# Driverless high-lift forklift for narrow aisles

**Who needs it**
- Integrators of automated warehouses, who build it into their own storage systems. They need dense pallet racks served without drivers.

**What it must do**
- Carry 1,200 kg at a load centre of 550 mm.
- Take and place pallets on the left, on the right and straight ahead.
- Lift to at least 4,800 mm; lowered fork tops at 75 mm or less.
- Travel at 8 km/h and stop within 2 m, laden. Lift at 250 mm/s.
- Bring a pallet from one side to the other inside the aisle within 15 s.

**What it must fit**
- Aisle: 1,700 mm between stored loads; guide rails 1,450 mm apart; level indoor floor.
- Pallets: 1,200 mm wide, 1,100 mm deep.
- Doors: no taller than 3,400 mm lowered. The first 1,500 mm of lift must not make it taller, because of low beams.
- Cross aisles: no longer than 3,400 mm with the forks across the truck.
- Floor: trucks of this class weigh about 4,900 kg and are about 2,900 mm long. We accept up to 6,300 kg with battery.
- Battery: our 48 V tray, 1,230 x 355 x 784 mm, 930 kg, exchanged from the side and charged at docks.
- Forks: standard hook-on arms, ISO 2328 class 2.

**Safety**
- ISO 3691-4, with safety functions to PL d.
- A load must stay up if a hose or the power fails.

**Volume, cost and making**
- 120 a year. A middle-priced truck: cost counts, but uptime counts as much.
- The maker is a steel fabricator with a machine shop. The volume pays for no press dies or injection moulds, and bench hours are short.

**Design reasoning**

## What the aisle and the load ask for

The pallet weighs 11.8 kN. Set out in a rack, its centre is 1,400 mm from the truck's middle. With head and forks that gives about 21 kNm sideways, which every mast stage must pass on. With the forks straight ahead, the load tips the head forward instead.

A pallet of 1,200 x 1,100 mm has a diagonal of 1,628 mm, so it can turn in a 1,700 mm aisle with 36 mm a side at best. That only works if the turning axis moves across the aisle during the turn.

## Turning the load, not the truck

A truck that turns into the rack needs far more than 1,700 mm. Telescopic forks serve both racks but can't set a pallet down ahead. I keep the body straight and hang a head on the mast's load side. It shifts 640 mm each way and swivels the forks through 180 degrees. The fork face lies 210 mm from the swivel, so it reaches 850 mm, half the aisle.

At 17 deg/s a half turn would take 10.6 s. Between 55 and 125 degrees the head must cross 890 mm, and there the 157 mm/s shift sets the pace: 110/17 + 890/157 = 12 s.

## Three stages under a 3,400 mm door

A two-stage mast would need a ram stroke of about 2,370 mm for 4,800 mm of lift. With 785 mm of overlap and the sheaves on top it would stand over 3,500 mm high. Three stages do it with 1,750 mm, and stand 3,032 mm high when lowered.

One ram of 70 mm bore lifts the carriage 1,800 mm inside the inner stage. Then two rams of 50 mm bore raise the stages, and chains double both movements. The order needs no valve. I estimate 2,165 kg on the carriage, 505 kg for the inner stage and 695 kg for the middle one:
- Free lift: 2 x 2,165 x 9.81 N on 3,848 mm2 is 110 bar, and the ram's crosshead adds about 1.
- Main lift: (695 + 2 x 2,670) x 9.81 N on 3,927 mm2 is 151 bar.

The relief valve opens at 190 bar. Both lifts take about 29 l/min at 250 mm/s, or 7.4 kW of oil power from a 12.5 kW motor.

The channels are S355, 180 x 55 mm with 25 mm walls, nested side by side with 4 mm gaps. Sideways bending works on the ties between them. Outer and middle stage therefore have mostly hollow sections 80 mm deep, which butt between flame-cut spines. The inner stage has mostly 45 mm plate with haunched ends. Hard strips of 450 HB take the thrust rollers.

## A head that stays upright at the end of its rails

With the load ahead, about 22 kNm acts on rollers 350 mm apart in height: 31 kN on each of four, or up to 76 kN if the shift drive pushes with its peak. They are rated 95 kN static.

With the load at the side, 11.8 kN x 0.76 m tries to roll the head over. One shaft with two equal pinions meshes with an upper and a lower rack, 380 mm apart, so each rack takes 24 kN and the head stays upright. A single rack would leave this to rollers only 180 mm apart.

The shift servo gives 6 kN through 120:1. Moving 1,750 kg at 0.5 m/s2 takes 0.9 kN plus rolling drag. The swivel has 1,200 Nm through about 1,050:1. Load inertia of some 960 kg m2 at 0.6 rad/s2 takes 575 Nm. Two spaced taper roller bearings carry the pivot.

## Legs that pass under the lowered frame

Fork tops at 63 mm put the shift frame's lower edge at 170 mm, so the legs may be only 160 mm high. The worse leg takes about 45 kN. Four 140 mm wheels in two rockers share it at 11.3 kN each; they are rated 1,400 kg, and three would be overloaded.

Each leg is one 70 mm plate. Taken as still 110 mm deep 33 mm into its sweep, 45 kN x 0.33 m gives 105 MPa at most. It sweeps up to 240 mm at its root. Bulkheads, side frames and a battery roof close the body to a box against twist between the legs.

## One driven wheel at the rear

A 7 kW motor at 2,230 rpm and a 20:1 gearbox turn a 380 mm wheel at 8 km/h. The rated 560 Nm gives 2.9 kN; about 6.8 t at 2% rolling drag needs 1.3 kN. The gearbox hangs in a slewing bearing. Steering gives 460 Nm rated and 1,000 Nm at its peak; the tyre's scrub at standstill is to be tested.

Two sprung castors steady the corners with 1.6 kN each and leave the weight on the drive wheel. A strong brake there would lock it, so eight load wheels carry 70 Nm brakes: 8 kN, plus 2.6 kN from the motor. That is 16% of the laden weight and 1.6 m from 8 km/h.

## Made without dies

At 120 a year nearly all structure is plate, laser or flame cut, and sawn section, drilled in jigs and welded. Bearing seats in the head are machined after welding, because welding would pull them out of line. The rear cover, hood and corner panels are vacuum-formed ABS on one-sided moulds, so they need draft and round edges. Lamp trims are printed. Shafts are turned from 42CrMo4 bar; gears are hobbed, racks are milled, and both are hardened. Small plates are tumbled, which saves bench work; larger edges that a hand can meet get a 0.3 mm chamfer.

Motors, reducers, rams, chains, bearings, rollers, wheels, forks, valves and all electronics but one interface board are bought.

## Oil, power and signals up the mast

One hose runs over a pulley at 120 mm radius to the free-lift ram; but for the pump's suction hose, the fixed lines are steel pipe. Three leads climb beside it to a box on the shift frame and cross to the head in a drag chain. The servo drives sit on the head, so no more than these three leads flex on the mast.

Each ram has a hose-burst valve. A check valve holds the load, and a hand valve lowers it without power. Slack-chain switches, scanners and stop buttons feed a safety controller. It drops both contactors, takes torque off the drives and sets the brakes.

## Building and servicing it

Weld and paint the chassis, then fit running gear, tank, pump, drive unit and controllers. Bolt on the outer stage, and lower the other stages into it from above. The shift frame follows. Roller stops close the middle and the inner stage as soon as the next part is in. The head runs into its rails from one end before the end plates close them. Pivot, forks, battery and covers come last.

The battery leaves sideways on rollers through either side. The rear cover comes off with one lock and two screws.

## Check against the brief

- **1,200 kg at 550 mm:** missed as yet. Rams (151 of 210 bar; main rods 30 of about 78 kN to buckling) and mast rollers (35 of 50 kN sideways) have reserve, but the seams of the mast ties don't last without limit if every lift is a full load. The other welded structure is to be tested once its stress ranges are worked out; the legs bear 70 MPa where the base plate's seams end.
- **Left, right and ahead:** met ahead. Not shown at the sides, where pallets must stand above the guide rails. The fork face just reaches the aisle's edge there, 640 + 210 = 850 mm, with nothing over for errors of rails and racks. These must be added up, and the shift lengthened to cover them.
- **Lift height:** met, 5,363 mm. **Lowered forks:** met, 63 mm.
- **Lowered height:** met, 3,032 mm.
- **Lift without growing:** met to 1,657 mm; above that the head's motor tower passes the mast top.
- **Turn in the aisle:** about 30 mm a side with shift and swivel run together. Mast sway takes some of it, so it is to be tested at height.
- **Side to side in 15 s:** met on paper, 12 s plus under 1 s for ramps.
- **Speeds:** met by calculation. **Stopping:** 1.6 m calculated once the brakes bite. The 0.4 m left allows them a delay of about 0.2 s, so it is to be tested.
- **Rails:** open. 1,450 mm over the rollers leaves no play between the rails. The rollers must move inward by what the rails' tolerance needs, which is still to be asked.
- **Length:** met, 3,009 mm, or 3,155 mm with a pallet.
- **Mass:** about 5,630 kg estimated, to be weighed. The mast and legs make it heavier than its class.
- **Battery, docking and forks:** met: the 355 mm tray passes a 361 mm hatch, a contact plate takes 250 A, and the fork plate is 407 mm high, as in class 2. The fork arms are bored for tip sensors.
- **ISO 3691-4 and PL d:** to be tested, after the level of each safety function is calculated. Tipping is estimated at 5 degrees of slope with the load out in a rack, also to be tested.
- **Load stays up if a hose or the power fails:** burst valves and a lowering valve that shuts without current are there; to be tested.
- **Press dies and injection moulds:** met, none needed.
- **Cost and bench hours:** not costed. Uptime isn't shown either; service lives and repair times are to be worked out.

A weak spot I don't accept:
- The mast ties' seams reach an estimated 125 MPa, so their life is finite if every lift is a full load. A cracked seam could drop a pallet, so before release the ties and their seams must be made strong enough to outlast the truck even then, which makes the mast heavier. To be worked out are the stress range in each seam, since loads on the left and on the right bend the ties in opposite directions, the range that such a seam bears without limit, and ties that stay below it and still let the stages pass each other. The model still has the weaker ties and seams.

Weak spots that stay open until the buyer answers:
- A wide pallet overlaps the legs, so it must be raised above 160 mm before it is drawn in. Has the lowest bay room for that?
- The shift frame is wider than the guide rails, so these must stay lower than 170 mm. The head's leading rollers reach 784 mm from the middle at full shift, 66 mm from the stored loads. How high are the rails, how much does the gap between them vary, do all pallets at the sides stand above them, and how far can loads lean out?

design.py (build123d, millimetres) builds the pieces and their assembly, and ends with product, the parts list, where each made piece names the folder of its shop programs. Part 1 of 7:

FILE: design.py
import functools
import math

from build123d import *

# Truck frame: x to the right, y forward from the bumper, z up from the floor.

# ---------------------------------------------------------------- main sizes
WIDTH = 1450  # over the guide rollers
CLEARANCE = 50  # to the floor
LOAD_AXLE_Y = 1960  # also the turning radius: the rear is an arc about this axle
WHEELBASE = 1646
DRIVE_Y = LOAD_AXLE_Y - WHEELBASE
PAYLOAD, LOAD_CENTRE = 1200, 550
SIDES = (-1, 1)
UP = (Align.CENTER, Align.CENTER, Align.MIN)
PASS = {3: 3.4, 4: 4.5, 5: 5.5, 6: 6.6, 8: 9, 10: 11, 12: 13.5, 16: 17.5, 20: 22}  # ISO 273 clearance holes
PITCH = {3: 0.5, 4: 0.7, 5: 0.8, 6: 1, 8: 1.25, 10: 1.5, 12: 1.75, 16: 2, 20: 2.5}
KEYS = {32: (10, 8, 5, 3.3), 40: (12, 8, 5, 3.3), 55: (16, 10, 6, 4.3), 60: (18, 11, 7, 4.4), 70: (20, 12, 7.5, 4.9)}  # DIN 6885: width, height, depth in shaft and in hub
CLIPS = {8: (7.6, 0.8), 25: (23.9, 1.2), 32: (30.3, 1.5), 40: (37.5, 1.75), 50: (47, 2), 55: (52, 2)}  # DIN 471: groove, thickness
MODULE, PRESSURE, BACKLASH = 4, math.radians(20), 0.2  # gears of steering and swivel
SHIFT_MODULE, SHIFT_BACKLASH = 6, 0.3  # racks and pinions of the side shift
SLIP = 0.04  # comes off a shaft that slides in
TIGHT = {20: 0.04, 25: 0.04, 40: 0.06, 50: 0.05, 55: 0.07}  # goes on to one that is pressed in: twice the H7 of its bore
RING_FIT = 0.02  # goes on to the journal of a bearing whose inner ring turns under the load
LEAD_IN, SEAT_LEAD = -1, 0.8  # chamfers on shaft ends and on bored seats
EDGE_BREAK = 0.3  # chamfer on the cut edges that a hand can meet
BREAK_FROM = 18  # shorter edges, in notches and small holes, go without it
RELIEF = 6  # in flame-cut inside corners that take a sharp edge
FIXTURE_D = 9  # holes by which a plate is screwed down on the mill


# ---------------------------------------------------------------- the designer's short hand
def front(y=0):
    """Sketch plane (x, z) whose normal points to the rear."""
    return Plane.XZ.offset(-y)


def flank(x=0):
    """Sketch plane (y, z) whose normal points to the right."""
    return Plane.YZ.offset(x)


def level(z=0):
    return Plane.XY.offset(z)


def facing(point, normal):
    """The place whose z axis points along the normal."""
    return Plane(point, z_dir=normal).location


def outline(*corners):
    """A closed outline through (u, v), or (u, v, size): a corner radius, or a chamfer if the size is negative."""
    with BuildSketch() as sketch:
        Polygon(*[c[:2] for c in corners], align=None)
        for u, v, size in (c for c in corners if len(c) == 3 and c[2]):
            (fillet if size > 0 else chamfer)(sketch.vertices().sort_by_distance((u, v, 0))[0], abs(size))
    face = sketch.sketch.face()
    return face if face.normal_at().Z > 0 else -face


def both_ways(*half):
    """An outline that is symmetric about u = 0, from its right half."""
    return outline(*half, *[(-c[0], *c[1:]) for c in reversed(half) if c[0]])


def oblong(u0, u1, v0, v1, radius=0):
    return outline((u0, v0, radius), (u1, v0, radius), (u1, v1, radius), (u0, v1, radius))


def slot(centre, length, width, angle=0):
    with BuildSketch() as sketch:
        with Locations(centre):
            SlotOverall(length, width, rotation=angle)
    return sketch.sketch.face()


def grid(us, vs):
    return [(u, v) for u in us for v in vs]


def pair(u, centre=0):
    return (centre - u, centre + u)


def circle_of(diameter, count, start=0, centre=(0, 0)):
    angles = [math.radians(start + 360 * k / count) for k in range(count)]
    return [(centre[0] + diameter / 2 * math.cos(a), centre[1] + diameter / 2 * math.sin(a)) for a in angles]


def discs(diameter, *centres):
    return [Face(Wire.make_circle(diameter / 2, Plane((u, v, 0)))) for u, v in centres or [(0, 0)]]


def spun(*section):
    """A solid of revolution about z, from the (radius, z) corners of its section."""
    return Solid.revolve(Plane.XZ * outline(*section), 360, Axis.Z)


def stepped(start, *steps):
    """A round body along z from start: (diameter, end) for each step."""
    section, z = [(0, start)], start
    for diameter, end in steps:
        section += [(diameter / 2, z), (diameter / 2, end)]
        z = end
    return spun(*section, (0, z))


def brick(x0, x1, y0, y1, z0, z1, radius=0):
    return Solid.extrude(level(z0) * oblong(x0, x1, y0, y1, radius), (0, 0, z1 - z0))


def copies(shape, places):
    return [shape.moved(place) for place in places]


def drilled(places, diameter, depth):
    """Holes that go into the work from each place, against its z axis, and end in the drill's point."""
    return copies(spun((0, 0), (diameter / 2, 0), (diameter / 2, -depth), (0, -depth - 0.3 * diameter)), places)


def tapped(places, size, depth, pitch=None):
    """Blind tapped holes: the thread to that depth, the tap drill three pitches deeper."""
    pitch = pitch or PITCH[size]
    core, end = round(size - pitch, 1) / 2, depth + 3 * pitch
    return copies(spun((0, 0), (size / 2, 0), (size / 2, -depth), (core, -depth), (core, -end), (0, -end - 0.6 * core)), places)


def countersunk(places, size, depth):
    """Through holes for ISO 10642 screws."""
    head, hole = 1.12 * size, PASS[size] / 2
    return copies(spun((0, 0), (head, 0), (hole, hole - head), (hole, -depth), (0, -depth)), places)


def seat(diameter, mouth, floor):
    """A bored seat along z, with a lead-in at its mouth."""
    lead = math.copysign(SEAT_LEAD, floor - mouth)
    return spun((0, mouth), (diameter / 2 + SEAT_LEAD, mouth), (diameter / 2, mouth + lead), (diameter / 2, floor), (0, floor))


def toothed(teeth, module=MODULE, backlash=BACKLASH):
    """The outline of a spur gear with a tooth on +x."""
    pitch = module * teeth / 2
    base, root, tip = pitch * math.cos(PRESSURE), pitch - 1.25 * module, pitch + module
    involute = lambda r: math.tan(a := math.acos(min(base / r, 1))) - a
    half = lambda r: (math.pi * module / 2 - backlash) / (2 * pitch) + involute(pitch) - involute(r)
    radii = [max(base, root) + (tip - max(base, root)) * k / 4 for k in range(5)]
    edges = []
    for k in range(teeth):
        point = lambda r, side, k=k: Vector(r, 0).rotate(Axis.Z, 360 * k / teeth + side * math.degrees(half(r)))
        edges += [Edge.make_spline([point(r, side) for r in radii]) for side in SIDES]
        foot = lambda side, k=k: point(root, side, k).rotate(Axis.Z, side * math.degrees(0.4 * module / root) * (base > root))
        for side in SIDES if base > root else ():  # under the base circle the flank runs into the hob's root radius
            start = point(root + 0.5 * module, side)
            edges += [Edge.make_line(point(base, side), start), Edge.make_tangent_arc(start, -start, foot(side))]
        edges += [Edge.make_three_point_arc(point(tip, -1), point(tip, 0), point(tip, 1)), Edge.make_line(foot(1), foot(-1, k + 1))]
    face = Face(Wire(edges))
    return face if face.normal_at().Z > 0 else -face


def keyway(bore):
    """The keyway of a hub on +x, DIN 6885."""
    width, _, _, depth = KEYS[bore]
    return oblong(0, bore / 2 + depth, -width / 2, width / 2)


def key_seat(diameter, z, length):
    """The seat of a round-ended key on the +x side of a shaft along z, DIN 6885."""
    width, _, depth, _ = KEYS[diameter]
    return Solid.extrude(flank(diameter / 2 - depth) * slot((0, z), length, width, 90), (2 * depth, 0, 0))


def clip_groove(diameter, z, way=1):
    """The corners of a DIN 471 groove that starts at z on a shaft's section."""
    floor, thick = CLIPS[diameter]
    end = z + way * (thick + 0.1)
    return [(diameter / 2, z), (floor / 2, z), (floor / 2, end), (diameter / 2, end)]


def on(plane, points):
    """Places at (u, v) on a plane."""
    return [plane.location * Pos(u, v) for u, v in points]


def creases(solid, outside, keep):
    """The sharp outside or inside edges of a solid whose middles pass the test."""
    beside = {}
    for face in solid.faces():
        for edge in face.edges():
            beside.setdefault(edge, []).append((face, edge))
    found = []
    for (one, edge), (other, _) in (faces for faces in beside.values() if len(faces) == 2 and keep(faces[0][1] @ 0.5)):
        turn = one.normal_at(edge @ 0.5).cross(other.normal_at(edge @ 0.5)).dot(edge % 0.5)
        if abs(turn) > 0.15 and (turn > 0) == outside:
            found.append(edge)
    return found


def edges_broken(as_cut, holes=True):
    """The last feature of a piece that lies open to the hand and is too large to be tumbled: a chamfer along its cut edges."""

    @functools.wraps(as_cut)
    def make():
        with BuildPart() as piece:
            add(as_cut())
            sunk = piece.faces().filter_by(GeomType.CONE).edges()
            sharp = [edge for edge in creases(piece.part, True, lambda p: True) if edge.length > BREAK_FROM and edge not in sunk]
            chamfer([edge for edge in sharp if holes or not edge.is_closed], EDGE_BREAK)
        return piece.part

    return make


def outline_broken(as_cut):
    """The same for a piece whose holes are seats or take clinch nuts, and stay as they are machined."""
    return edges_broken(as_cut, holes=False)


# ---------------------------------------------------------------- skin
PANEL_R = 1925  # black panels, about the load axle
PANEL_HALF, PANEL_CORNER, PANEL_EDGE = 680, 200, 45
PANEL_X, PANEL_Z, PANEL_TOP = 368, 299, 1340  # inner edge, lower edge, shoulder
PANEL_END = 280  # where the side frames begin
SKIN, COVER_SKIN = 4, 5  # walls of the formed panels and of the rear cover
DRAFT = 3
COVER_R = PANEL_R + COVER_SKIN  # border of the orange cover, which lies on the panels
COVER_HALF, COVER_WAIST, COVER_Z = 578, 378, 425
COVER_FLARE = (770, 915)  # heights between which it widens
COVER_TOP, COVER_EDGE = 1440, 36
SHOULDER, SHOULDER_SLOPE, SHOULDER_R = (500, 1413), 40, 150  # where the crown turns down to the panels
COVER_END = 190  # seam to the hood
BORDER, FACE_RISE, BEVEL, BLEND = 14, 14, 20, 12
HATCH_HALF, HATCH_Z, HATCH_RISE = 365, (1020, 1346, 1372), 16  # foot, shoulders and crown of the raised field round the lock
HATCH_CHIN = 100  # its lower bevel is this much wider than the others
SLOT_HALF, SLOT_HIGH, SLOT_DEEP, SLOT_Z = 286, 128, 15, (795, 645)
RIB_HALF, RIB_HIGH, RIB_DEEP, RIB_Z = 245, 54, 9, 488
COVER_SCREW = (290, 480)
LOCK_Z, LOCK_D = 1222, 22.5


def rear_y(x, radius):
    """How far forward an arc about the load axle lies at x."""
    return LOAD_AXLE_Y - math.sqrt(radius**2 - x**2)


def on_rear(x, z, radius):
    """The place on such an arc, its z axis pointing out of the truck."""
    return facing((x, rear_y(x, radius), z), (x, rear_y(x, radius) - LOAD_AXLE_Y, 0))


def drum(radius):
    return Pos(0, LOAD_AXLE_Y, 0) * Cylinder(radius, 1600, align=UP, mode=Mode.PRIVATE)


def arc_rim(solid, radius):
    """The edges round the face of a solid that lies on that arc."""
    gap = lambda face: abs(math.hypot(face.position_at(0.5, 0.5).X, face.position_at(0.5, 0.5).Y - LOAD_AXLE_Y) - radius)
    return min(solid.faces().filter_by(GeomType.CYLINDER), key=gap).outer_wire().edges()


def bevelled(shape, radius, bevel, raised=True, top=None):
    """A pad whose face lies on that arc, or the punch of a recess whose floor does; its sides slope out to the outline."""
    way, over = 1 if raised else -1, 2

    def wrapped(face, depth, y=None):
        lay = lambda p: (p.X, rear_y(p.X, radius - way * depth) if y is None else y, p.Y)
        slope = lambda p, t: Vector(t.X, t.X * p.X / (LOAD_AXLE_Y - lay(p)[1]) * (y is None), t.Y)
        edges = face.outer_wire().order_edges()
        first = min(range(len(edges)), key=lambda k: (edges[k] @ 0.5 - face.center()).normalized().Y)
        ts = [k / 12 for k in range(13)]
        return Wire([Edge.make_spline([lay(e @ t) for t in ts], [slope(e @ t, e % t) * e.length for t in (0, 1)], parameters=ts, scale=False)
                     for e in edges[first:] + edges[:first]])

    small, ends = inset(top or shape, bevel + over), (-40, COVER_END - 10)[::way]
    block = Solid.make_loft([wrapped(small, 0, ends[0]), wrapped(small, -over), wrapped(shape, bevel), wrapped(shape, 0, ends[1])], ruled=True)
    return (block & drum(radius) if raised else block - drum(radius)).solid()


def crown(half, foot, wall=0):
    """The orange top as seen from the rear, carried on to that half width and down to that foot."""
    x, z = SHOULDER
    low = z - (half - x) * math.tan(math.radians(SHOULDER_SLOPE))
    with BuildSketch() as sketch:
        with BuildLine():
            ThreePointArc((x, z), (0, COVER_TOP), (-x, z))
            Polyline((-x, z), (-half, low), (-half, foot), (half, foot), (half, low), (x, z))
        make_face()
        fillet(sketch.vertices().group_by(Axis.Y)[-1], SHOULDER_R)
        fillet([v for v in sketch.vertices() if abs(v.Y - low) < 0.01], 2 * COVER_EDGE)
    return inset(sketch.sketch.face(), wall)


def inset(shape, wall):
    face = Face(shape.outer_wire().offset_2d(-wall, Kind.INTERSECTION)) if wall else shape
    return face if face.normal_at().Z > 0 else -face


@functools.cache
def cover_body(wall=0):
    """The orange rear cover as one solid; with a wall, the room inside it."""
    face_r, half, waist, foot = COVER_R + FACE_RISE - wall, COVER_HALF - BORDER, COVER_WAIST - BORDER, COVER_Z - 40
    less, narrow = wall * math.tan(math.pi / 8), 1 - 0.65 * wall / COVER_R  # keep the wall even in the bevels, also where the arc turns away
    corners = [(waist + 6, COVER_Z + 4, 40), (waist + 6, COVER_FLARE[0] + 4, 90), (half + 4, COVER_FLARE[1] + 2, 60), (half + 4, PANEL_TOP - 60, 60),
               (SHOULDER[0] - 25, SHOULDER[1] - 54, 120), (0, COVER_TOP - 44, 2500)]
    field = both_ways(*[(narrow * x, z, r) for x, z, r in corners])
    hatch, hatch_top = (both_ways((narrow * HATCH_HALF, HATCH_Z[0] + chin - 0.75 * less, corner), (narrow * HATCH_HALF, HATCH_Z[1], 55), (0, HATCH_Z[2], 2500))
                        for chin, corner in ((0, 110), (HATCH_CHIN, 70)))
    dents = [(oblong(*pair(narrow * SLOT_HALF), *pair(SLOT_HIGH / 2, z), 55), face_r - SLOT_DEEP, BEVEL) for z in SLOT_Z]
    dents.append((slot((0, RIB_Z), 2 * narrow * RIB_HALF, RIB_HIGH), face_r - RIB_DEEP, 12))
    with BuildPart() as cover:
        with BuildSketch(front(COVER_END + 30)):
            add(crown(COVER_HALF + 70, 0, wall))
        extrude(amount=COVER_END + 50, taper=DRAFT)
        split(bisect_by=level(foot))
        add(drum(COVER_R - wall), mode=Mode.INTERSECT)
        fillet(arc_rim(cover.part, COVER_R - wall).filter_by(lambda e: (e @ 0.5).Z > COVER_Z), COVER_EDGE - wall)
        add([bevelled(inset(field, less), face_r, BEVEL), bevelled(inset(hatch, less), face_r + HATCH_RISE, BEVEL + 8, top=inset(hatch_top, less))])
        add([bevelled(inset(shape, -less), radius, bevel, False) for shape, radius, bevel in dents], mode=Mode.SUBTRACT)
        for outside in (True, False):
            fillet(creases(cover.part, outside, lambda p: p.Z > foot + 20 and p.Y < COVER_END), BLEND - wall if outside else BLEND + wall)
    return cover.part.solid()


def skin_of(body, room, open_toward):
    """The wall between a body and the room in it, which are both cut off flat toward those directions."""
    lid = lambda solid, way: solid.faces().sort_by(Axis((0, 0, 0), way))[-1]
    lids = [(lid(body, way), lid(room, way)) for way in open_toward]
    walls = [face for solid, gone in zip((body, room), zip(*lids)) for face in solid.faces() if face not in gone]
    return Solid(Shell(walls + [rim for outer, inner in lids for rim in (outer - inner).faces()]))


def cover_outline():
    """The line to which the cover is trimmed."""
    return both_ways((COVER_WAIST, COVER_Z, 20), (COVER_WAIST, COVER_FLARE[0], 80), (COVER_HALF, COVER_FLARE[1], 60), (COVER_HALF, COVER_TOP + 20))


def cover_holes():
    face_r = COVER_R + FACE_RISE
    return [on_rear(side * COVER_SCREW[0], COVER_SCREW[1], face_r) for side in SIDES], on_rear(0, LOCK_Z, face_r + HATCH_RISE)


def make_rear_cover():
    screws, lock = cover_holes()
    with BuildPart() as cover:
        add(skin_of(cover_body(), cover_body(COVER_SKIN), [(0, 1, 0), (0, 0, -1)]))
        with BuildSketch(front(COVER_END)):
            add(cover_outline())
        extrude(amount=COVER_END + 20, mode=Mode.INTERSECT)
        add(drilled([p * Pos(0, 0, 2) for p in screws], PASS[6], 12) + drilled([lock * Pos(0, 0, 2)], LOCK_D, 12), mode=Mode.SUBTRACT)
    return cover.part


def plan(radius, half, corner, end, draft=0, flat=0):
    """The body seen from above: the rear arc, two round corners (after a flat, in rolled plate), and the sides up to y = end."""
    x, slope = half - corner, math.radians(draft)
    ray = math.asin(x / math.hypot(radius - corner, flat)) - math.atan2(flat, radius - corner)
    arc = (radius * math.sin(ray), LOAD_AXLE_Y - radius * math.cos(ray))
    turn = (arc[0] + flat * math.cos(ray), arc[1] + flat * math.sin(ray))
    side = (x + corner * math.cos(slope), turn[1] + corner * (math.cos(ray) - math.sin(slope)))
    tip = (side[0] + 200 * math.tan(slope), side[1] + 200)
    with BuildSketch() as sketch:
        with BuildLine():
            ThreePointArc((-arc[0], arc[1]), (0, LOAD_AXLE_Y - radius), arc)
            for way in SIDES:
                at = lambda p: (way * p[0], p[1])
                if flat:
                    Line(at(arc), at(turn))
                RadiusArc(at(turn), at(side), -way * corner)
                Line(at(side), at(tip))
            Line((-tip[0], tip[1]), tip)
        make_face()
        add(oblong(-WIDTH, WIDTH, -100, end), mode=Mode.INTERSECT)
    return inset(sketch.sketch.face(), 0)


def panel_plan(wall, end):
    return plan(PANEL_R - wall, PANEL_HALF - wall, PANEL_CORNER - wall, end, DRAFT)


def on_panel(angle, z, wall=0):
    """The place on the right panel's round corner whose normal is turned by that angle from the rear."""
    x, a = PANEL_HALF - PANEL_CORNER, math.radians(angle)
    out = Vector(math.sin(a), -math.cos(a))
    return facing(Vector(x, rear_y(x, PANEL_R - PANEL_CORNER), z) + out * (PANEL_CORNER - wall), out)


@functools.cache
def panel_body(wall=0):
    """The black rear of the body as one solid; with a wall, the room inside it."""
    end, fall = PANEL_END + 50, math.tan(math.radians(DRAFT))
    with BuildPart() as body:
        with BuildSketch(level(PANEL_Z - 40)):
            add(panel_plan(wall, end))
        extrude(amount=PANEL_TOP)
        split(bisect_by=Plane((0, PANEL_END, PANEL_TOP - wall), z_dir=(0, -fall, 1)), keep=Keep.BOTTOM)
        fillet(body.faces().sort_by(Axis.Z)[-1].edges().filter_by(lambda e: (e @ 0.5).Y < end - 1), PANEL_EDGE - wall)
    return body.part.solid()


RIB_LEVELS = (COVER_SCREW[1], 1189)  # the two ribs behind the panels
PANEL_SCREW_X, PANEL_SCREW_ANGLE = 396, 76
TRIM = [(420, 728, 8), (584, 634, 40), (584, 460, 40), (420, 460, 10), (420, 492, 10), (540, 498, 16), (540, 612, 24), (420, 688, 10)]
TRIM_T = 12
LENS = [(418, 680, 8), (512, 628, 18), (508, 574, 22), (470, 574, 25), (422, 614, 20)]
LAMP_AT, LAMP_LEAN, LAMP_PITCH, LAMP_HOLE = (468, 620), -30, 42, 17
PENDANT_ANGLE, PENDANT_Z, PENDANT_SCREWS = 48, 880, (30, 80)


def other_side(place):
    """The same place on the left of the truck."""
    at, normal = place.position, place.z_axis.direction
    return facing((-at.X, at.Y, at.Z), (-normal.X, normal.Y, normal.Z))


def both_sides(places):
    return [*places, *map(other_side, places)]


def panel_screws(z, wall=0):
    return [on_rear(PANEL_SCREW_X * (PANEL_R - wall) / PANEL_R, z, PANEL_R - wall), on_panel(PANEL_SCREW_ANGLE, z, wall)]


def trim_screws():
    return [on_panel(24, 555), on_rear(470, 679, PANEL_R)]


def lamp_place(side=1):
    at = on_rear(side * LAMP_AT[0], LAMP_AT[1], PANEL_R)
    return Plane(at.position, x_dir=Vector(0, 0, 1).cross(at.z_axis.direction), z_dir=at.z_axis.direction).location * Rot(0, 0, side * LAMP_LEAN)


def lamp_screws(side=1):
    return [lamp_place(side) * Pos(u, 0) for u in pair(LAMP_PITCH / 2)]


def pendant_screws():
    return [on_panel(PENDANT_ANGLE, PENDANT_Z + z) for z in PENDANT_SCREWS]


def corner_panel(more_holes=()):
    through = lambda places, diameter: drilled([p * Pos(0, 0, 2) for p in places], diameter, 12)
    with BuildPart() as panel:
        add(skin_of(panel_body(), panel_body(SKIN), [(0, 1, 0), (0, 0, -1)]))
        with BuildSketch(front(PANEL_END - 1)):
            add(oblong(PANEL_X, PANEL_HALF + 20, PANEL_Z, PANEL_TOP + 20))
        extrude(amount=PANEL_END, mode=Mode.INTERSECT)
        add(through([p for z in RIB_LEVELS for p in panel_screws(z)], PASS[6]), mode=Mode.SUBTRACT)
        add(through([*trim_screws(), *lamp_screws(), *more_holes], PASS[4]) + through([lamp_place()], LAMP_HOLE), mode=Mode.SUBTRACT)
    return panel.part


def mirrored(piece):
    with BuildPart() as other:
        add(piece)
        mirror(about=Plane.YZ, mode=Mode.REPLACE)
    return other.part


def make_right_panel():
    return corner_panel(pendant_screws())


def make_left_panel():
    return mirrored(corner_panel())


def proud_of_panel(shape, thickness):
    """An outline, seen from the rear, that lies on the corner panel."""
    band = Solid.extrude(level(PANEL_Z) * (panel_plan(-thickness, PANEL_END + 40) - panel_plan(0, PANEL_END + 50)).face(), (0, 0, PANEL_TOP))
    return (band & Solid.extrude(front(0) * shape, (0, PANEL_END, 0))).solid()


def pilots(places):
    """Pilot holes for 4.2 tapping screws that come from behind the panel."""
    return drilled([p * Pos(0, 0, -1) * Rot(180, 0, 0) for p in places], 3.3, 10.5)


def make_right_trim():
    with BuildPart() as trim:
        add(proud_of_panel(outline(*TRIM), TRIM_T))
        fillet(creases(trim.part, True, lambda p: panel_plan(-TRIM_T + 0.5, PANEL_END).distance_to((p.X, p.Y, 0)) > 0.1), 4)
        add(pilots(trim_screws()), mode=Mode.SUBTRACT)
    return trim.part


def make_left_trim():
    return mirrored(make_right_trim())


def make_right_lens():
    with BuildPart() as lens:
        add(proud_of_panel(outline(*LENS), TRIM_T))
        fillet(creases(lens.part, True, lambda p: panel_plan(-TRIM_T + 0.5, PANEL_END).distance_to((p.X, p.Y, 0)) > 0.1), 5)
        add(pilots(lamp_screws()), mode=Mode.SUBTRACT)
        add(stepped(-1, (LAMP_HOLE + 4, 7)).moved(lamp_place()), mode=Mode.SUBTRACT)  # room for the lamp
    return lens.part


def make_left_lens():
    return mirrored(make_right_lens())


HOLDER_W, HOLDER_D, HOLDER_H, HOLDER_WALL, HOLDER_BACK = 84, 56, 104, 6, 12
GRIP_D, GRIP_L = 34, 140


def pendant_place():
    """x along the panel, y into it, z up."""
    return Pos(on_panel(PENDANT_ANGLE, PENDANT_Z).position) * Rot(0, 0, PENDANT_ANGLE)


def make_pendant_holder():
    half, middle, sill, head = HOLDER_W / 2, -(HOLDER_D + HOLDER_BACK - HOLDER_WALL) / 2, 12, HOLDER_H - 10
    with BuildPart() as holder:
        with BuildSketch():
            add(outline((-half, 10), (-half, -HOLDER_D, 12), (half, -HOLDER_D, 12), (half, 10)))
            add(discs(2 * PANEL_CORNER, (0, PANEL_CORNER)), mode=Mode.SUBTRACT)
        extrude(amount=HOLDER_H)
        add(brick(HOLDER_WALL - half, half - HOLDER_WALL, HOLDER_WALL - HOLDER_D, -HOLDER_BACK, HOLDER_WALL, HOLDER_H, 6), mode=Mode.SUBTRACT)
        with BuildSketch(front(-HOLDER_BACK - 6)):  # the window leaves a pale frame, and runs out square through one side
            add(outline((-half - 1, sill), (half - 12, sill, 10), (half - 12, head, 10), (-half - 1, head)))
        extrude(amount=HOLDER_D, mode=Mode.SUBTRACT)
        with Locations((0, middle, HOLDER_WALL)):
            Hole(GRIP_D / 2 + 1, HOLDER_WALL)
        add(pilots([facing((0, 0, z), (0, -1, 0)) for z in PENDANT_SCREWS]), mode=Mode.SUBTRACT)
    return holder.part


HOOD_END, HOOD_Z, HOOD_LEAN = 1274, 1341, 20
HOOD_SCREW_X, HOOD_SCREW_Y = 556, (340, 775, 1210)
STOP_AT, STOP_HOLE = (430, 480), 22.5  # IEC 60947-5-1, 22 mm


def hood_screws(wall=0):
    slope = math.radians(SHOULDER_SLOPE)
    z = SHOULDER[1] - (HOOD_SCREW_X - SHOULDER[0]) * math.tan(slope)
    return [facing((HOOD_SCREW_X, y, z), (math.sin(slope), 0, math.cos(slope))) * Pos(0, 0, -wall) for y in HOOD_SCREW_Y]


def stop_place():
    rise = COVER_TOP - SHOULDER[1]
    radius = (SHOULDER[0] ** 2 + rise**2) / (2 * rise)
    up = math.sqrt(radius**2 - STOP_AT[0] ** 2)
    return facing((*STOP_AT, COVER_TOP - radius + up), (STOP_AT[0], 0, up))


@functools.cache
def hood_body(wall=0):
    """The orange hood over the drive bay and the battery as one solid; with a wall, the room inside it."""
    foot, lean = HOOD_Z - 20, math.tan(math.radians(HOOD_LEAN))
    with BuildPart() as hood:
        with BuildSketch(front(COVER_END - 30)):
            add(crown(COVER_HALF + 70, COVER_Z, wall))
        extrude(amount=-HOOD_END)
        split(bisect_by=level(foot))
        split(bisect_by=Plane((0, HOOD_END - wall * math.hypot(1, lean), HOOD_Z), z_dir=(0, 1, lean)), keep=Keep.BOTTOM)
        fillet(hood.faces().sort_by(Axis.Y)[-1].edges().filter_by(lambda e: (e @ 0.5).Z > foot + 1), COVER_EDGE - wall)
    return hood.part.solid()


def make_hood():
    with BuildPart() as hood:
        add(skin_of(hood_body(), hood_body(SKIN), [(0, -1, 0), (0, 0, -1)]))
        with BuildSketch(level(HOOD_Z)):
            add(oblong(-COVER_HALF, COVER_HALF, COVER_END + 2, HOOD_END + 20))
        extrude(amount=COVER_TOP - HOOD_Z + 20, mode=Mode.INTERSECT)
        add(drilled(both_sides(hood_screws(-2)), PASS[6], 12) + drilled([stop_place() * Pos(0, 0, 2)], STOP_HOLE, 12), mode=Mode.SUBTRACT)
    return hood.part


# ---------------------------------------------------------------- chassis
BASE_T = 20
FLOOR = CLEARANCE + BASE_T  # top of the base plate
BASE_END = 1635
SIDE_X, SIDE_T, SIDE_TOP = 663, 12, 1290
SIDE_OUT = SIDE_X + SIDE_T
# With the rated load out in a rack, one leg takes 45 kN: 15 kNm and 105 MPa where it leaves the shift frame's room. From there it sweeps up into its root
LEG_X, LEG_T, LEG_TOP, LEG_END, LEG_CAP_T, LEG_CAP_BEND = 470, 70, 160, 2145, 6, 25
LEG_ROOT, LEG_SWEEP, LEG_KNEE, LEG_STEP, LEG_NOSE = 290, 110, 1565, 1775, 40  # height; radius and y of the sweep; y where the cap starts; height of the nose
RUN_OUT = (45, 125, 4, 40)  # the base plate tapers away along both sides of a leg, to where that bears 70 MPa: wide, long, toe, radius
UPRIGHT_X, UPRIGHT_T = 500, 20  # the plate that stands on each leg and holds the mast
BULKHEAD_T, BAY = 8, (905, 1270)  # the battery stands between the two bulkheads
ROOF_T = 4  # it closes the battery bay to a box, which takes the twist between the two legs
REAR_WALL, FRONT_WALL = BAY[0] - BULKHEAD_T, BAY[1] + BULKHEAD_T
TOWER_END, TOWER_CAP_T = 1540, 8
GUIDE_D, GUIDE_H, GUIDE_Y, PIN_D = 125, 50, (205, 1500), 25
GUIDE_X = (WIDTH - GUIDE_D) / 2
WHEEL_WELL, CASTOR_AT, CASTOR_WELL, CASTOR_HIGH, CASTOR_HOLES, CASTOR_SIZE = 510, (497, 470), 280, 200, (140, 105), (140, 175)
POST_AT, POST_D, POST_WALL = (332, 119), 76.1, 5
LEDGE_Z, LEDGE_T, LEDGE_W, WALL_T = 490, 30, 80, 15
DECK_BOLTS = grid(pair(308), (175, 315, 455, 595))
SHELF_T, SHELF_Y = 15, 300
CASTOR_SHIM = 2  # chosen at assembly from 1 to 4, so that the sprung castors stand in the middle of their travel
SHELF_TOP = CASTOR_HIGH + CASTOR_SHIM + SHELF_T
BALLAST, BALLAST_AT, BALLAST_HOLES = (210, 150, 400), (481, 220), 130  # in the rear corners, where all its weight is on the drive wheel
BALLAST_BOLTS = [(s * x, BALLAST_AT[1]) for s in SIDES for x in pair(BALLAST_HOLES / 2, BALLAST_AT[0])]
BED_LEG, BED_T, BED_ROLLER_D, BED_ROLLER_Z, BED_ROLLER_X = 70, 7, 50, 45, (-520, -175, 175, 520)
BED_HALF, BED_BOLT_X, BED_BOLT_IN = 648, 330, 45  # the last from the bulkheads
BED_BOLTS = grid(pair(BED_BOLT_X), (BAY[0] + BED_BOLT_IN, BAY[1] - BED_BOLT_IN))
BATTERY = (1230, 355, 784)  # DIN 43531 C
BATTERY_Y, BATTERY_Z = sum(BAY) / 2, FLOOR + BED_ROLLER_Z + BED_ROLLER_D / 2
HATCH_Y, HATCH_SILL, HATCH_HEAD = (BAY[0] + 2, BAY[1] - 2), BATTERY_Z - 10, BATTERY_Z + BATTERY[2] + 130
DOOR_T, DOOR_LAP = 4, 45
DOOR_SCREWS = grid((BAY[0] - 28, BAY[1] + 28), (180, 590, 1000))
DOOR_BUFFERS = [(BATTERY_Y, 280), (BATTERY_Y, 780)]
DOOR_STUDS, DOOR_STUD, KEYHOLE = grid((BAY[0] - 28, BAY[1] + 28), (920,)), (8, 10), (15, 16)  # shoulder and its length; eye, and how far the door is lifted off
GRIPS, DOOR_GRIP, GRIP_HOLES = grid(pair(95, BATTERY_Y), (985,)), (120, 44, 30), 138  # pocket: wide, high, deep
BATTERY_STOP_X, BATTERY_STOP_D, BATTERY_STOP_H, STOP_SOCKET = BATTERY[0] / 2 + 13, (20, 24), 85, (40, 55)  # the socket: square, and its height
VENT_AT, VENT_D, FAN_PITCH, GRILLE, GRILLE_T = (640, 1040), 114, 105, 190, 2
GRILLE_SCREWS = grid(pair(GRILLE / 2 - 14, VENT_AT[0]), pair(GRILLE / 2 - 14, VENT_AT[1]))
FAN_SCREWS = grid(pair(FAN_PITCH / 2, VENT_AT[0]), pair(FAN_PITCH / 2, VENT_AT[1]))
CHARGE_AT, CHARGE_HOLES = (640, 720), (170, 100)
CHARGE_SCREWS = grid(pair(CHARGE_HOLES[0] / 2, CHARGE_AT[0]), pair(CHARGE_HOLES[1] / 2, CHARGE_AT[1]))
CLINCH = (8.7, 11, 4)  # M6 clinch nut: shank, body and its height
SHOULDER_T, SHOULDER_SCREWS = 3, grid((355, 635, 915, 1195), (1270,))
BUMPER_HALF, BUMPER_CORNER, BUMPER_T, BUMPER_TOP, BUMPER_END, BUMPER_FLAT = 690, 210, 15, 290, 420, 18
NOTCH, NOTCH_SLANT, BUMPER_CAP_T = (525, 165), 35, 8  # the recess at each corner starts at this x and is this high; its edge slants inward to the foot
BUMPER_LIP = (485, 10)  # along the lower edge: half its length, and how far it stands out
BUMPER_BOLTS = [(330, 228), (390, 228)]
LUG_X, LUG_W, LUG_D, LUG_T = 432, 84, 70, 15
LUG_BOLTS = [(x, rear_y(LUG_X, LOAD_AXLE_Y - BUMPER_T) + 46) for x in pair(21, LUG_X)]
RIB_T, RIB_W = 12, 42
LOWER_HALF, LOWER_NECK, LOWER_STEP, LOWER_SCREW_X = 290, COVER_SCREW[0] - 30, (COVER_Z + 15, RIB_LEVELS[0] + 18), (-200, 0, 200)
# The scanners' axes stand outside the steelwork, so that their fields overlap behind the bumper and along both flanks; the front one looks over the legs
SCANNER_HALF, SCANNER_HOLES, SCANNER_RISE = 39, grid(pair(25), (52,)), 40
REAR_SCANNER, SIDE_SCANNER, FRONT_SCANNER_Y = (567, 60), (SIDE_OUT + 2, 1375), 1585
SCANNER_SEATS = ([Pos(s * REAR_SCANNER[0], REAR_SCANNER[1], FLOOR) for s in SIDES] + [Pos(s * SIDE_SCANNER[0], SIDE_SCANNER[1], FLOOR) * Rot(0, 0, s * 90) for s in SIDES]
                 + [Pos(0, FRONT_SCANNER_Y, FLOOR) * Rot(0, 0, 180)])
SCANNERS = SCANNER_SEATS[:4] + [SCANNER_SEATS[4] * Pos(0, 0, SCANNER_RISE)]
SCANNER_SCREWS = [place * Pos(*hole) for place in SCANNERS for hole in SCANNER_HOLES]
REEL_AT, REEL_HOLES, REEL_OUTLET = (-135, 1540), 96, (-32, 10, 96)  # draw-wire encoder; the lowered carriage stays 35 mm clear of it
MAST_SWITCH_AT, MAST_SWITCH_HOLES, MAST_SWITCH_H = (0, 1348), 60, 28  # it sees the middle stage's lowest tie while the main lift is down
MAST_SWITCH_SCREWS = grid(pair(MAST_SWITCH_HOLES / 2, MAST_SWITCH_AT[0]), MAST_SWITCH_AT[1:])
MAST_FOOT_BOLTS = grid(pair(444), (1495, 1595))
PAD_X, PAD_Y, PAD_Z = 440, (1490, 1530), (1090, 1260)
PAD_BOLTS = grid((468,), (1130, 1220))
HOSE_WAY, CABLE_WAY, POWER_WAY, WAY_D = (-150, 1190), (150, 1190), (-20, 1190), 80  # through the bulkheads
SIDE_WAY, RAM_WAY = (590, 1190), (429, 1150)
REAR_WAYS = [HOSE_WAY, CABLE_WAY, POWER_WAY, *grid(pair(SIDE_WAY[0]), SIDE_WAY[1:])]
FRONT_WAYS = [HOSE_WAY, CABLE_WAY, *grid(pair(SIDE_WAY[0]), SIDE_WAY[1:]), *grid(pair(RAM_WAY[0]), RAM_WAY[1:])]
MANIFOLD_AT, MANIFOLD, MANIFOLD_HOLES = (-270, 1240), (70, 70, 50), [(-24, -24), (24, 24)]  # over the battery, on the rear bulkhead
MANIFOLD_SCREWS = [(MANIFOLD_AT[0] + u, MANIFOLD_AT[1] - v) for u, v in MANIFOLD_HOLES]
PLUG_AT, PLUG, PLUG_HOLES = (390, 995), (130, 100, 54), 80  # the battery's connector: where its halves meet, and the size of each
PLUG_SCREWS = grid((PLUG_AT[0] - PLUG[0] / 2,), pair(PLUG_HOLES / 2, PLUG_AT[1]))
PANEL_PLATE_T, PANEL_PLATE_HALF, PANEL_PLATE_Z = 8, 560, (690, 1130)
PANEL_PLATE_SCREWS = grid((-540, 0, 540), (PANEL_PLATE_Z[0] + 18, PANEL_PLATE_Z[1] - 18))
VALVE_AT, VALVE = (430, 590), (210, 90, 80)  # block: wide, high, thick
VALVE_SCREWS = [(VALVE_AT[0] + u, VALVE_AT[1] - 32) for u in pair(90)]
PEDESTAL_T, PEDESTAL_SCREWS = 6, grid(pair(70), (1250, 1310))
AERIAL_Y, AERIAL_SCREWS = 1350, (1210, 1260)
ROCKER_Z, LOAD_WHEEL_D, LOAD_WHEEL_W, TANDEM, ROCKER_T, ROCKER_PIN = 95, 140, 100, 100, 10, 50
TRACK, TOWER_X = 2 * LEG_X + LEG_T, (UPRIGHT_X + UPRIGHT_T + SIDE_X) / 2
TANK_X, TANK_Y, TANK_H, TANK_T, TANK_FOOT = pair(118, -CASTOR_AT[0]), (440, 820), 340, 3, 40
TANK_BOLTS = grid(pair(95, -CASTOR_AT[0]), (TANK_Y[0] - 24, TANK_Y[1] + 24))
PUMP_Y, PUMP_AXIS, PUMP_FEET = 570, 125, (180, 380)


def flat(points):
    return [(p.position.X, p.position.Y) for p in points]


def scanner_seat(rim):
    """The outline of a scanner's foot, with a rim round it."""
    return oblong(*pair(SCANNER_HALF + 1), -SCANNER_HALF - rim, SCANNER_HOLES[0][1] + 11 + rim, 8)


@edges_broken
def make_base_plate():
    inside, (wide, long, toe, radius) = LOAD_AXLE_Y - BUMPER_T - 1, RUN_OUT
    edge = LEG_T / 2 + wide
    tongue = both_ways((edge + radius, TOWER_END), (edge + radius, BASE_END), (edge, BASE_END, radius), (LEG_T / 2 + toe, BASE_END + long))
    with BuildPart() as base:
        with BuildSketch():
            add(plan(inside, SIDE_OUT - 1, BUMPER_CORNER - BUMPER_T - 1, PANEL_END + 20, flat=BUMPER_FLAT))
            add(oblong(-SIDE_OUT, SIDE_OUT, PANEL_END, BASE_END))
            add([Pos(x, 0) * tongue for x in pair(TRACK / 2)])
            add(discs(76, *grid(pair(GUIDE_X), GUIDE_Y)))  # ears for the guide rollers
            add([Pos(0, 0, -FLOOR) * seat * scanner_seat(4) for seat in SCANNER_SEATS[:4]])  # ears that carry and shield the scanners
            add(discs(WHEEL_WELL, (0, DRIVE_Y)) + discs(CASTOR_WELL, *grid(pair(CASTOR_AT[0]), CASTOR_AT[1:])), mode=Mode.SUBTRACT)
            add(discs(PIN_D, *grid(pair(GUIDE_X), GUIDE_Y)) + discs(30, *grid(pair(POST_AT[0]), POST_AT[1:])), mode=Mode.SUBTRACT)
            add([oblong(*pair(LEG_T / 2, x), FRONT_WALL, LEG_END) for x in pair(TRACK / 2)], mode=Mode.SUBTRACT)  # slots for the legs
            add(discs(20, *MAST_FOOT_BOLTS) + discs(16, *BED_BOLTS) + discs(12, *LUG_BOLTS, *[(-x, y) for x, y in LUG_BOLTS]), mode=Mode.SUBTRACT)
            add(discs(6, *flat(SCANNER_SCREWS), *grid(pair(REEL_HOLES / 2, REEL_AT[0]), REEL_AT[1:]), *MAST_SWITCH_SCREWS), mode=Mode.SUBTRACT)
        extrude(amount=BASE_T)
        fillet(creases(base.part, False, lambda p: p.Y < PANEL_END - 1), RELIEF)  # roots of the rear ears
        add(countersunk([Pos(x, y) * Rot(180, 0, 0) for x, y in BALLAST_BOLTS], 12, BASE_T), mode=Mode.SUBTRACT)
    return base.part


def make_scanner_block():
    with BuildPart() as block:
        with BuildSketch():
            add(scanner_seat(2))
            add(discs(PASS[6], *SCANNER_HOLES), mode=Mode.SUBTRACT)
        extrude(amount=SCANNER_RISE)
    return block.part


@outline_broken
def make_leg_beam():
    """Its lower edge, which is in tension, runs through from the nose to the bulkhead without a step or a seam across it."""
    under, nose = LEG_TOP - LEG_CAP_T, LEG_END - LEG_CAP_T
    with BuildPart() as leg:
        with BuildSketch(flank()):
            add(outline((FRONT_WALL, CLEARANCE), (LOAD_AXLE_Y + ROCKER_PIN, CLEARANCE, 60), (nose, under - LEG_NOSE), (nose, under, -LEG_CAP_BEND), (LEG_STEP, under),
                        (LEG_STEP - 30, LEG_TOP), (LEG_KNEE, LEG_TOP, LEG_SWEEP), (TOWER_END + 10, LEG_ROOT, 10), (FRONT_WALL, LEG_ROOT)))
        extrude(amount=LEG_T)
        add(seat(ROCKER_PIN, LEG_T, 0).moved(facing((0, LOAD_AXLE_Y, ROCKER_Z), (1, 0, 0))), mode=Mode.SUBTRACT)
    return leg.part


@edges_broken
def make_side_frame():
    with BuildPart() as side:
        with BuildSketch(flank()):
            niche, over = SIDE_SCANNER[1] - SCANNER_HALF - 6, FLOOR + 2 * GUIDE_H + 30  # for the scanner and the guide roller
            add(outline((PANEL_END, FLOOR), (niche, FLOOR), (niche, over, 20), (TOWER_END, over, 20), (TOWER_END, SIDE_TOP), (PANEL_END, SIDE_TOP)))
            add(oblong(*HATCH_Y, HATCH_SILL, HATCH_HEAD, 6), mode=Mode.SUBTRACT)
            add(discs(VENT_D, VENT_AT) + discs(WAY_D, CHARGE_AT), mode=Mode.SUBTRACT)
            add(discs(12, *BUMPER_BOLTS) + discs(8, *DOOR_SCREWS) + discs(6, *GRILLE_SCREWS, *CHARGE_SCREWS, *SHOULDER_SCREWS, *DOOR_STUDS)
                + discs(4, *FAN_SCREWS), mode=Mode.SUBTRACT)
        extrude(amount=SIDE_T)
    return side.part


@edges_broken
def make_leg_plate():
    with BuildPart() as plate:
        with BuildSketch(flank()):
            add(oblong(FRONT_WALL, TOWER_END, LEG_ROOT, SIDE_TOP))
            add(discs(8, *grid((AERIAL_Y,), AERIAL_SCREWS)), mode=Mode.SUBTRACT)
        extrude(amount=UPRIGHT_T)
    return plate.part


@edges_broken
def make_leg_cap():
    """The guard over a leg's four wheels."""
    under, nose = LEG_TOP - LEG_CAP_T, LEG_END - LEG_CAP_T
    with BuildPart() as cap:
        with BuildSketch(flank()):
            add(outline((LEG_STEP, LEG_TOP), (LEG_END, LEG_TOP, LEG_CAP_BEND + LEG_CAP_T), (LEG_END, CLEARANCE), (nose, CLEARANCE), (nose, under, LEG_CAP_BEND),
                        (LEG_STEP, under)))
        extrude(amount=BOGIE_HALF, both=True)
    return cap.part


def make_battery_roof():
    with BuildPart() as roof:
        with BuildSketch():
            add(oblong(*pair(SIDE_X), *BAY))
        extrude(amount=ROOF_T)
    return roof.part


def make_tower_cap():
    half, long = SIDE_X - TOWER_X, TOWER_END - FRONT_WALL
    with BuildPart() as cap:
        with BuildSketch():
            add(oblong(-half, half, -long / 2, long / 2))
            add(discs(STOP_HOLE, (0, 40)), mode=Mode.SUBTRACT)
        extrude(amount=TOWER_CAP_T)
    return cap.part


def make_mast_pad():
    with BuildPart() as pad:
        with BuildSketch(front(PAD_Y[1] - PAD_Y[0])):
            add(oblong(0, UPRIGHT_X - PAD_X, *pair((PAD_Z[1] - PAD_Z[0]) / 2)))
            add(discs(20, *[(x - PAD_X, z - sum(PAD_Z) / 2) for x, z in PAD_BOLTS]), mode=Mode.SUBTRACT)
        extrude(amount=PAD_Y[1] - PAD_Y[0])
    return pad.part


def make_rear_bulkhead():
    with BuildPart() as wall:
        with BuildSketch(front(BULKHEAD_T)):
            add(oblong(-SIDE_X, SIDE_X, FLOOR, SIDE_TOP))
            add(discs(WAY_D, *REAR_WAYS) + discs(40, MANIFOLD_AT), mode=Mode.SUBTRACT)
            add(discs(8, *PANEL_PLATE_SCREWS, *VALVE_SCREWS, *MANIFOLD_SCREWS) + discs(6, *PLUG_SCREWS), mode=Mode.SUBTRACT)
        extrude(amount=BULKHEAD_T)
    return wall.part


@edges_broken
def make_front_bulkhead():
    with BuildPart() as wall:
        with BuildSketch(front(BULKHEAD_T)):
            add(both_ways((SIDE_X, FLOOR), (SIDE_X, PANEL_TOP, 25)))
            add(discs(WAY_D, *FRONT_WAYS) + discs(8, *PEDESTAL_SCREWS), mode=Mode.SUBTRACT)
        extrude(amount=BULKHEAD_T)
    return wall.part


def make_rear_post():
    with BuildPart() as post:
        with BuildSketch():
            Circle(POST_D / 2)
            Circle(POST_D / 2 - POST_WALL, mode=Mode.SUBTRACT)
        extrude(amount=LEDGE_Z - FLOOR)
    return post.part


def make_bay_wall():
    start = POST_AT[1] + POST_D / 2
    with BuildPart() as wall:
        with BuildSketch(flank(-WALL_T / 2)):
            add(oblong(start, REAR_WALL, FLOOR, LEDGE_Z))
            add([oblong(start + 70, 520, 260, 420, 40), oblong(620, REAR_WALL - 40, 250, 430, 40)], mode=Mode.SUBTRACT)  # wheel bolts, hoses
        extrude(amount=WALL_T)
    return wall.part


def make_ledge():
    with BuildPart() as ledge:
        with BuildSketch():
            add(outline((-LEDGE_W / 2, POST_AT[1] - POST_D / 2, 36), (LEDGE_W / 2, POST_AT[1] - POST_D / 2, 36), (LEDGE_W / 2, REAR_WALL), (-LEDGE_W / 2, REAR_WALL)))
            add(discs(16, *[(x - POST_AT[0], y) for x, y in DECK_BOLTS if x > 0]), mode=Mode.SUBTRACT)
        extrude(amount=LEDGE_T)
    return ledge.part


def make_shelf():
    """Over each castor; the left one carries the tank, the right one the pump."""
    with BuildPart() as shelf:
        with BuildSketch():
            add(oblong(POST_AT[0] + WALL_T / 2 - CASTOR_AT[0], SIDE_X - CASTOR_AT[0], SHELF_Y, REAR_WALL))
            add(discs(10, *grid(pair(CASTOR_HOLES[1] / 2), pair(CASTOR_HOLES[0] / 2, CASTOR_AT[1]))), mode=Mode.SUBTRACT)
            add(discs(10, *[(x + CASTOR_AT[0], y) for x, y in TANK_BOLTS], *grid(pair(PUMP_FEET[0] / 2), pair(PUMP_FEET[1] / 2, PUMP_Y))), mode=Mode.SUBTRACT)
        extrude(amount=SHELF_T)
    return shelf.part


def make_castor_shim():
    with BuildPart() as shim:
        with BuildSketch():
            RectangleRounded(*CASTOR_SIZE, 10)
            add(discs(PASS[10], *grid(pair(CASTOR_HOLES[1] / 2), pair(CASTOR_HOLES[0] / 2))), mode=Mode.SUBTRACT)
        extrude(amount=CASTOR_SHIM)
    return shim.part


def rib_band():
    band = panel_plan(SKIN, PANEL_END) + oblong(-SIDE_X, SIDE_X, PANEL_END - 1, PANEL_END + 45)
    return (band - plan(PANEL_R - SKIN - RIB_W, PANEL_HALF - SKIN - RIB_W - 20, PANEL_CORNER - SKIN - RIB_W, PANEL_END + 60)).face()


def lower_screws(wall=0):
    return [on_rear(x, RIB_LEVELS[0], PANEL_R) * Pos(0, 0, -wall) for x in LOWER_SCREW_X]


def make_lower_rib():
    down, seats = Pos(0, 0, -RIB_LEVELS[0]), cover_holes()[0]
    with BuildPart() as rib:
        with BuildSketch():
            add(rib_band())
            add([Pos(seat.position.X, seat.position.Y) * Rot(0, 0, math.degrees(math.asin(seat.z_axis.direction.X))) * oblong(-12, 12, COVER_SKIN, 30) for seat in seats])  # seats of the cover
            add(discs(POST_D + 0.2, *grid(pair(POST_AT[0]), POST_AT[1:])), mode=Mode.SUBTRACT)
        extrude(amount=RIB_T / 2, both=True)
        add(tapped([down * p for p in both_sides(panel_screws(RIB_LEVELS[0], SKIN)) + lower_screws(SKIN) + [seat * Pos(0, 0, -COVER_SKIN) for seat in seats]], 6, 15),
            mode=Mode.SUBTRACT)
    return rib.part


CAM_Y, CAM_T, CAM_W, CAM_L = 33, 3, 20, 38  # the lock's cam

def make_upper_rib():
    with BuildPart() as rib:
        with BuildSketch():
            add(rib_band())
            add(oblong(-70, 70, CAM_Y - 14, CAM_Y + 20, 8))  # the catch of the lock
            add(oblong(-45, 45, CAM_Y, CAM_Y + 12, 3), mode=Mode.SUBTRACT)
        extrude(amount=RIB_T / 2, both=True)
        add(tapped([Pos(0, 0, -RIB_LEVELS[1]) * p for p in both_sides(panel_screws(RIB_LEVELS[1], SKIN))], 6, 15), mode=Mode.SUBTRACT)
    return rib.part


@edges_broken
def make_lower_panel():
    (step, top), neck = LOWER_STEP, LOWER_NECK
    turn = math.degrees(math.asin(LOWER_HALF / PANEL_R))
    with BuildPart() as panel:
        for low, high, angle in ((PANEL_Z, step, turn), (step, top, turn * neck / LOWER_HALF)):
            with BuildSketch(Plane((0, LOAD_AXLE_Y, 0), x_dir=Vector(0, -1).rotate(Axis.Z, -angle), z_dir=Vector(-1, 0).rotate(Axis.Z, -angle))):
                add(oblong(PANEL_R - SKIN, PANEL_R, low, high))
            revolve(axis=Axis((0, LOAD_AXLE_Y, 0), (0, 0, 1)), revolution_arc=2 * angle)
        add(drilled(lower_screws(-2), PASS[6], 12), mode=Mode.SUBTRACT)
    return panel.part


def bumper_plan(wall, end):
    return plan(LOAD_AXLE_Y - wall, BUMPER_HALF - wall, BUMPER_CORNER - wall, end, flat=BUMPER_FLAT)


@edges_broken
def make_bumper():
    with BuildPart() as bumper:
        with BuildSketch(level(CLEARANCE)):
            add(bumper_plan(0, BUMPER_END))
            add(bumper_plan(BUMPER_T, BUMPER_END + 10), mode=Mode.SUBTRACT)
        extrude(amount=BUMPER_TOP - CLEARANCE)
        straight = bumper_plan(0, BUMPER_END).edges().filter_by(GeomType.LINE).sort_by_distance((NOTCH[0], 0, 0))[0]
        along = (straight % 0) / (straight % 0).X
        edge = straight @ 0 + along * (NOTCH[0] - (straight @ 0).X)
        with BuildSketch(Plane(edge, x_dir=along, z_dir=along.rotate(Axis.Z, -90))):  # the recesses, cut square to the plate
            add(outline((-NOTCH_SLANT, CLEARANCE), (BUMPER_END, CLEARANCE), (BUMPER_END, NOTCH[1]), (0, NOTCH[1])))
        recess = extrude(amount=BUMPER_END, both=True, mode=Mode.SUBTRACT)
        mirror(recess, about=Plane.YZ, mode=Mode.SUBTRACT)
        with BuildSketch(flank()):
            add(discs(PASS[12], *BUMPER_BOLTS))
        extrude(amount=WIDTH, both=True, mode=Mode.SUBTRACT)
    return bumper.part


@edges_broken
def make_bumper_cap():
    with BuildPart() as cap:
        with BuildSketch():
            add(bumper_plan(3, PANEL_END))
            add(panel_plan(SKIN, PANEL_END + 10), mode=Mode.SUBTRACT)
        extrude(amount=BUMPER_CAP_T)
    return cap.part


@edges_broken
def make_bumper_lip():
    half, out = BUMPER_LIP
    with BuildPart() as lip:
        with BuildSketch():
            add(bumper_plan(-out, PANEL_END))
            add(bumper_plan(0, PANEL_END + 10), mode=Mode.SUBTRACT)
            add(oblong(-half, half, -2 * out, PANEL_END), mode=Mode.INTERSECT)
        extrude(amount=BUMPER_CAP_T)
    return lip.part


def make_bumper_lug():
    with BuildPart() as lug:
        with BuildSketch():
            add(oblong(*pair(LUG_W / 2, LUG_X), 0, LUG_BOLTS[0][1] + LUG_D - 46, 8))
            add(bumper_plan(BUMPER_T, BUMPER_END), mode=Mode.INTERSECT)
            add(discs(PASS[12], *LUG_BOLTS), mode=Mode.SUBTRACT)
        extrude(amount=LUG_T)
    return lug.part


@outline_broken
def make_shoulder():
    """Carries the panels' round edge on along the side, and the hood lies on its sloping flange."""
    slope, out, foot = math.radians(SHOULDER_SLOPE), SIDE_OUT + SHOULDER_T, SIDE_TOP - 40
    seat, along, normal = hood_screws(SKIN)[0].position, Vector(-math.cos(slope), math.sin(slope)), Vector(math.sin(slope), math.cos(slope))
    top, under = Vector(seat.X, seat.Z), Vector(seat.X, seat.Z) - normal * SHOULDER_T
    down_to = lambda p, z: (p.X + (p.Y - z) / math.tan(slope), z)
    tip, tip_under = top + along * 16, under + along * 16
    with BuildPart() as shoulder:
        with BuildSketch(front(BAY[1] - 1)):
            add(outline((out, foot), (out, PANEL_TOP, PANEL_EDGE), (*down_to(top, PANEL_TOP), 3), (tip.X, tip.Y), (tip_under.X, tip_under.Y),
                        (*down_to(under, PANEL_TOP - SHOULDER_T), 3 + SHOULDER_T), (SIDE_OUT, PANEL_TOP - SHOULDER_T, PANEL_EDGE - SHOULDER_T), (SIDE_OUT, foot)))
        extrude(amount=BAY[1] - PANEL_END - 2)
        clear = down_to(top, PANEL_TOP)[0] + 4  # the flange stops short of the hood's round end
        add([brick(0, clear, *pair(40, y), foot, COVER_TOP) for y in (PANEL_END, BAY[1])], mode=Mode.SUBTRACT)
        add(drilled(hood_screws(), CLINCH[0], 12) + drilled(on(flank(out), SHOULDER_SCREWS), PASS[6], 8), mode=Mode.SUBTRACT)
    return shoulder.part


def grip_screws():
    return [(y + u, z) for y, z in GRIPS for u in pair(GRIP_HOLES / 2)]


@edges_broken
def make_battery_door():
    """With its screws out it hangs on two studs, and is lifted off by its grips."""
    eye, lift = KEYHOLE
    neck = DOOR_STUD[0] + 0.5
    with BuildPart() as door:
        with BuildSketch(flank()):
            add(oblong(BAY[0] - DOOR_LAP, BAY[1] + DOOR_LAP, HATCH_SILL - 25, HATCH_HEAD + 25, 30))
            add(discs(PASS[8], *DOOR_SCREWS) + discs(PASS[10], *DOOR_BUFFERS) + discs(4, *grip_screws()), mode=Mode.SUBTRACT)
            add([slot((y, z - lift / 2), lift + neck, neck, 90) for y, z in DOOR_STUDS], mode=Mode.SUBTRACT)
            add(discs(eye, *[(y, z - lift) for y, z in DOOR_STUDS]), mode=Mode.SUBTRACT)
            add([oblong(*pair(DOOR_GRIP[0] / 2 + 0.5, y), *pair(DOOR_GRIP[1] / 2 + 0.5, z), 8) for y, z in GRIPS], mode=Mode.SUBTRACT)
        extrude(amount=DOOR_T)
    return door.part


def make_grille():
    with BuildPart() as grille:
        with BuildSketch(flank()):
            add(oblong(*pair(GRILLE / 2), *pair(GRILLE / 2), 14))
            add([slot((0, 14 * k), 124, 8) for k in range(-4, 5)], mode=Mode.SUBTRACT)
            add(discs(PASS[6], *[(y - VENT_AT[0], z - VENT_AT[1]) for y, z in GRILLE_SCREWS]), mode=Mode.SUBTRACT)
        extrude(amount=GRILLE_T)
    return grille.part


def make_ballast():
    wide, thick, high = BALLAST
    with BuildPart() as ballast:
        with BuildSketch(front(thick / 2)):
            add(oblong(*pair(wide / 2), 0, high, 10))
        extrude(amount=thick)
        add(tapped([Pos(x, 0) * Rot(180, 0, 0) for x in pair(BALLAST_HOLES / 2)], 12, 25), mode=Mode.SUBTRACT)
    return ballast.part


def make_stop_socket():
    with BuildPart() as socket:
        with BuildSketch():
            Rectangle(STOP_SOCKET[0], STOP_SOCKET[0])
            Circle(BATTERY_STOP_D[0] / 2, mode=Mode.SUBTRACT)
        extrude(amount=STOP_SOCKET[1])
    return socket.part


def make_battery_stop():
    """Dropped into a socket at each end of the battery, it keeps the battery on its rollers while a door is off."""
    foot, body, top = BATTERY_STOP_D[0] / 2 - 0.15, BATTERY_STOP_D[1] / 2, BATTERY_STOP_H
    with BuildPart() as stop:
        with BuildSketch(Plane.XZ):
            add(outline((0, 2 - STOP_SOCKET[1]), (foot, 2 - STOP_SOCKET[1], -2), (foot, 0), (body, 0), (body, top, -2), (0, top)))
        revolve(axis=Axis.Z)
    return stop.part


BED_IN = 15  # of the rails from the bulkheads


def make_bed_rail():
    with BuildPart() as rail:
        with BuildSketch(flank(-BED_HALF)):
            add(outline((0, 0), (BED_LEG, 0), (BED_LEG, BED_T), (BED_T, BED_T), (BED_T, BED_LEG - 10), (0, BED_LEG - 10)))
        extrude(amount=2 * BED_HALF)
        add(drilled(on(level(BED_T), grid(pair(BED_BOLT_X), (BED_BOLT_IN - BED_IN,))), PASS[16], 10), mode=Mode.SUBTRACT)
        add(drilled(on(front(), grid(BED_ROLLER_X, (BED_ROLLER_Z,))), 15.2, 10), mode=Mode.SUBTRACT)
    return rail.part


# ---------------------------------------------------------------- running gear
# A tandem rocker on each side of each leg: a wheel carries 690 kg in laden travel, and 1,150 kg with the load out in a rack
# Eight wheel brakes of 70 Nm give 8 kN and the motor's brake 2.6 kN: 16% of the laden weight, ISO 6292, and 1.6 m from 8 km/h with no wheel locked
WHEEL_GAP, BRAKE_OUT = 2, 18  # between a wheel and its plates; the brake stands on the leg's side
BRAKE_D, BRAKE_L, BRAKE_PEG, BRAKE_PEGS = 96, 40, 8, 72
ROCKER_HALF = (WHEEL_GAP + LOAD_WHEEL_W + BRAKE_OUT) / 2  # to the inside of the rocker's plates
ROCKER_FLOAT, ROCKER_PLAY = 1, 0.1  # on each side of a rocker, whose plates and leg stay as rolled; on its pin
ROCKER_X = LEG_T / 2 + ROCKER_FLOAT + ROCKER_T + ROCKER_HALF  # from the middle of the leg
BOGIE_HALF = ROCKER_X + ROCKER_HALF + ROCKER_T + ROCKER_FLOAT
AXLE_DROP, AXLE_END = ROCKER_Z - LOAD_WHEEL_D / 2, 20
BRAKE_PEG_HOLES = [(y, -AXLE_DROP) for axle in pair(TANDEM) for y in pair(BRAKE_PEGS / 2, axle)]  # they take the brakes' torque
# degrees that a rocker tips before a wheel meets the cap
ROCK = math.degrees(math.atan2(AXLE_DROP, TANDEM) - math.asin((ROCKER_Z + LOAD_WHEEL_D / 2 - LEG_TOP + LEG_CAP_T) / math.hypot(AXLE_DROP, TANDEM)))
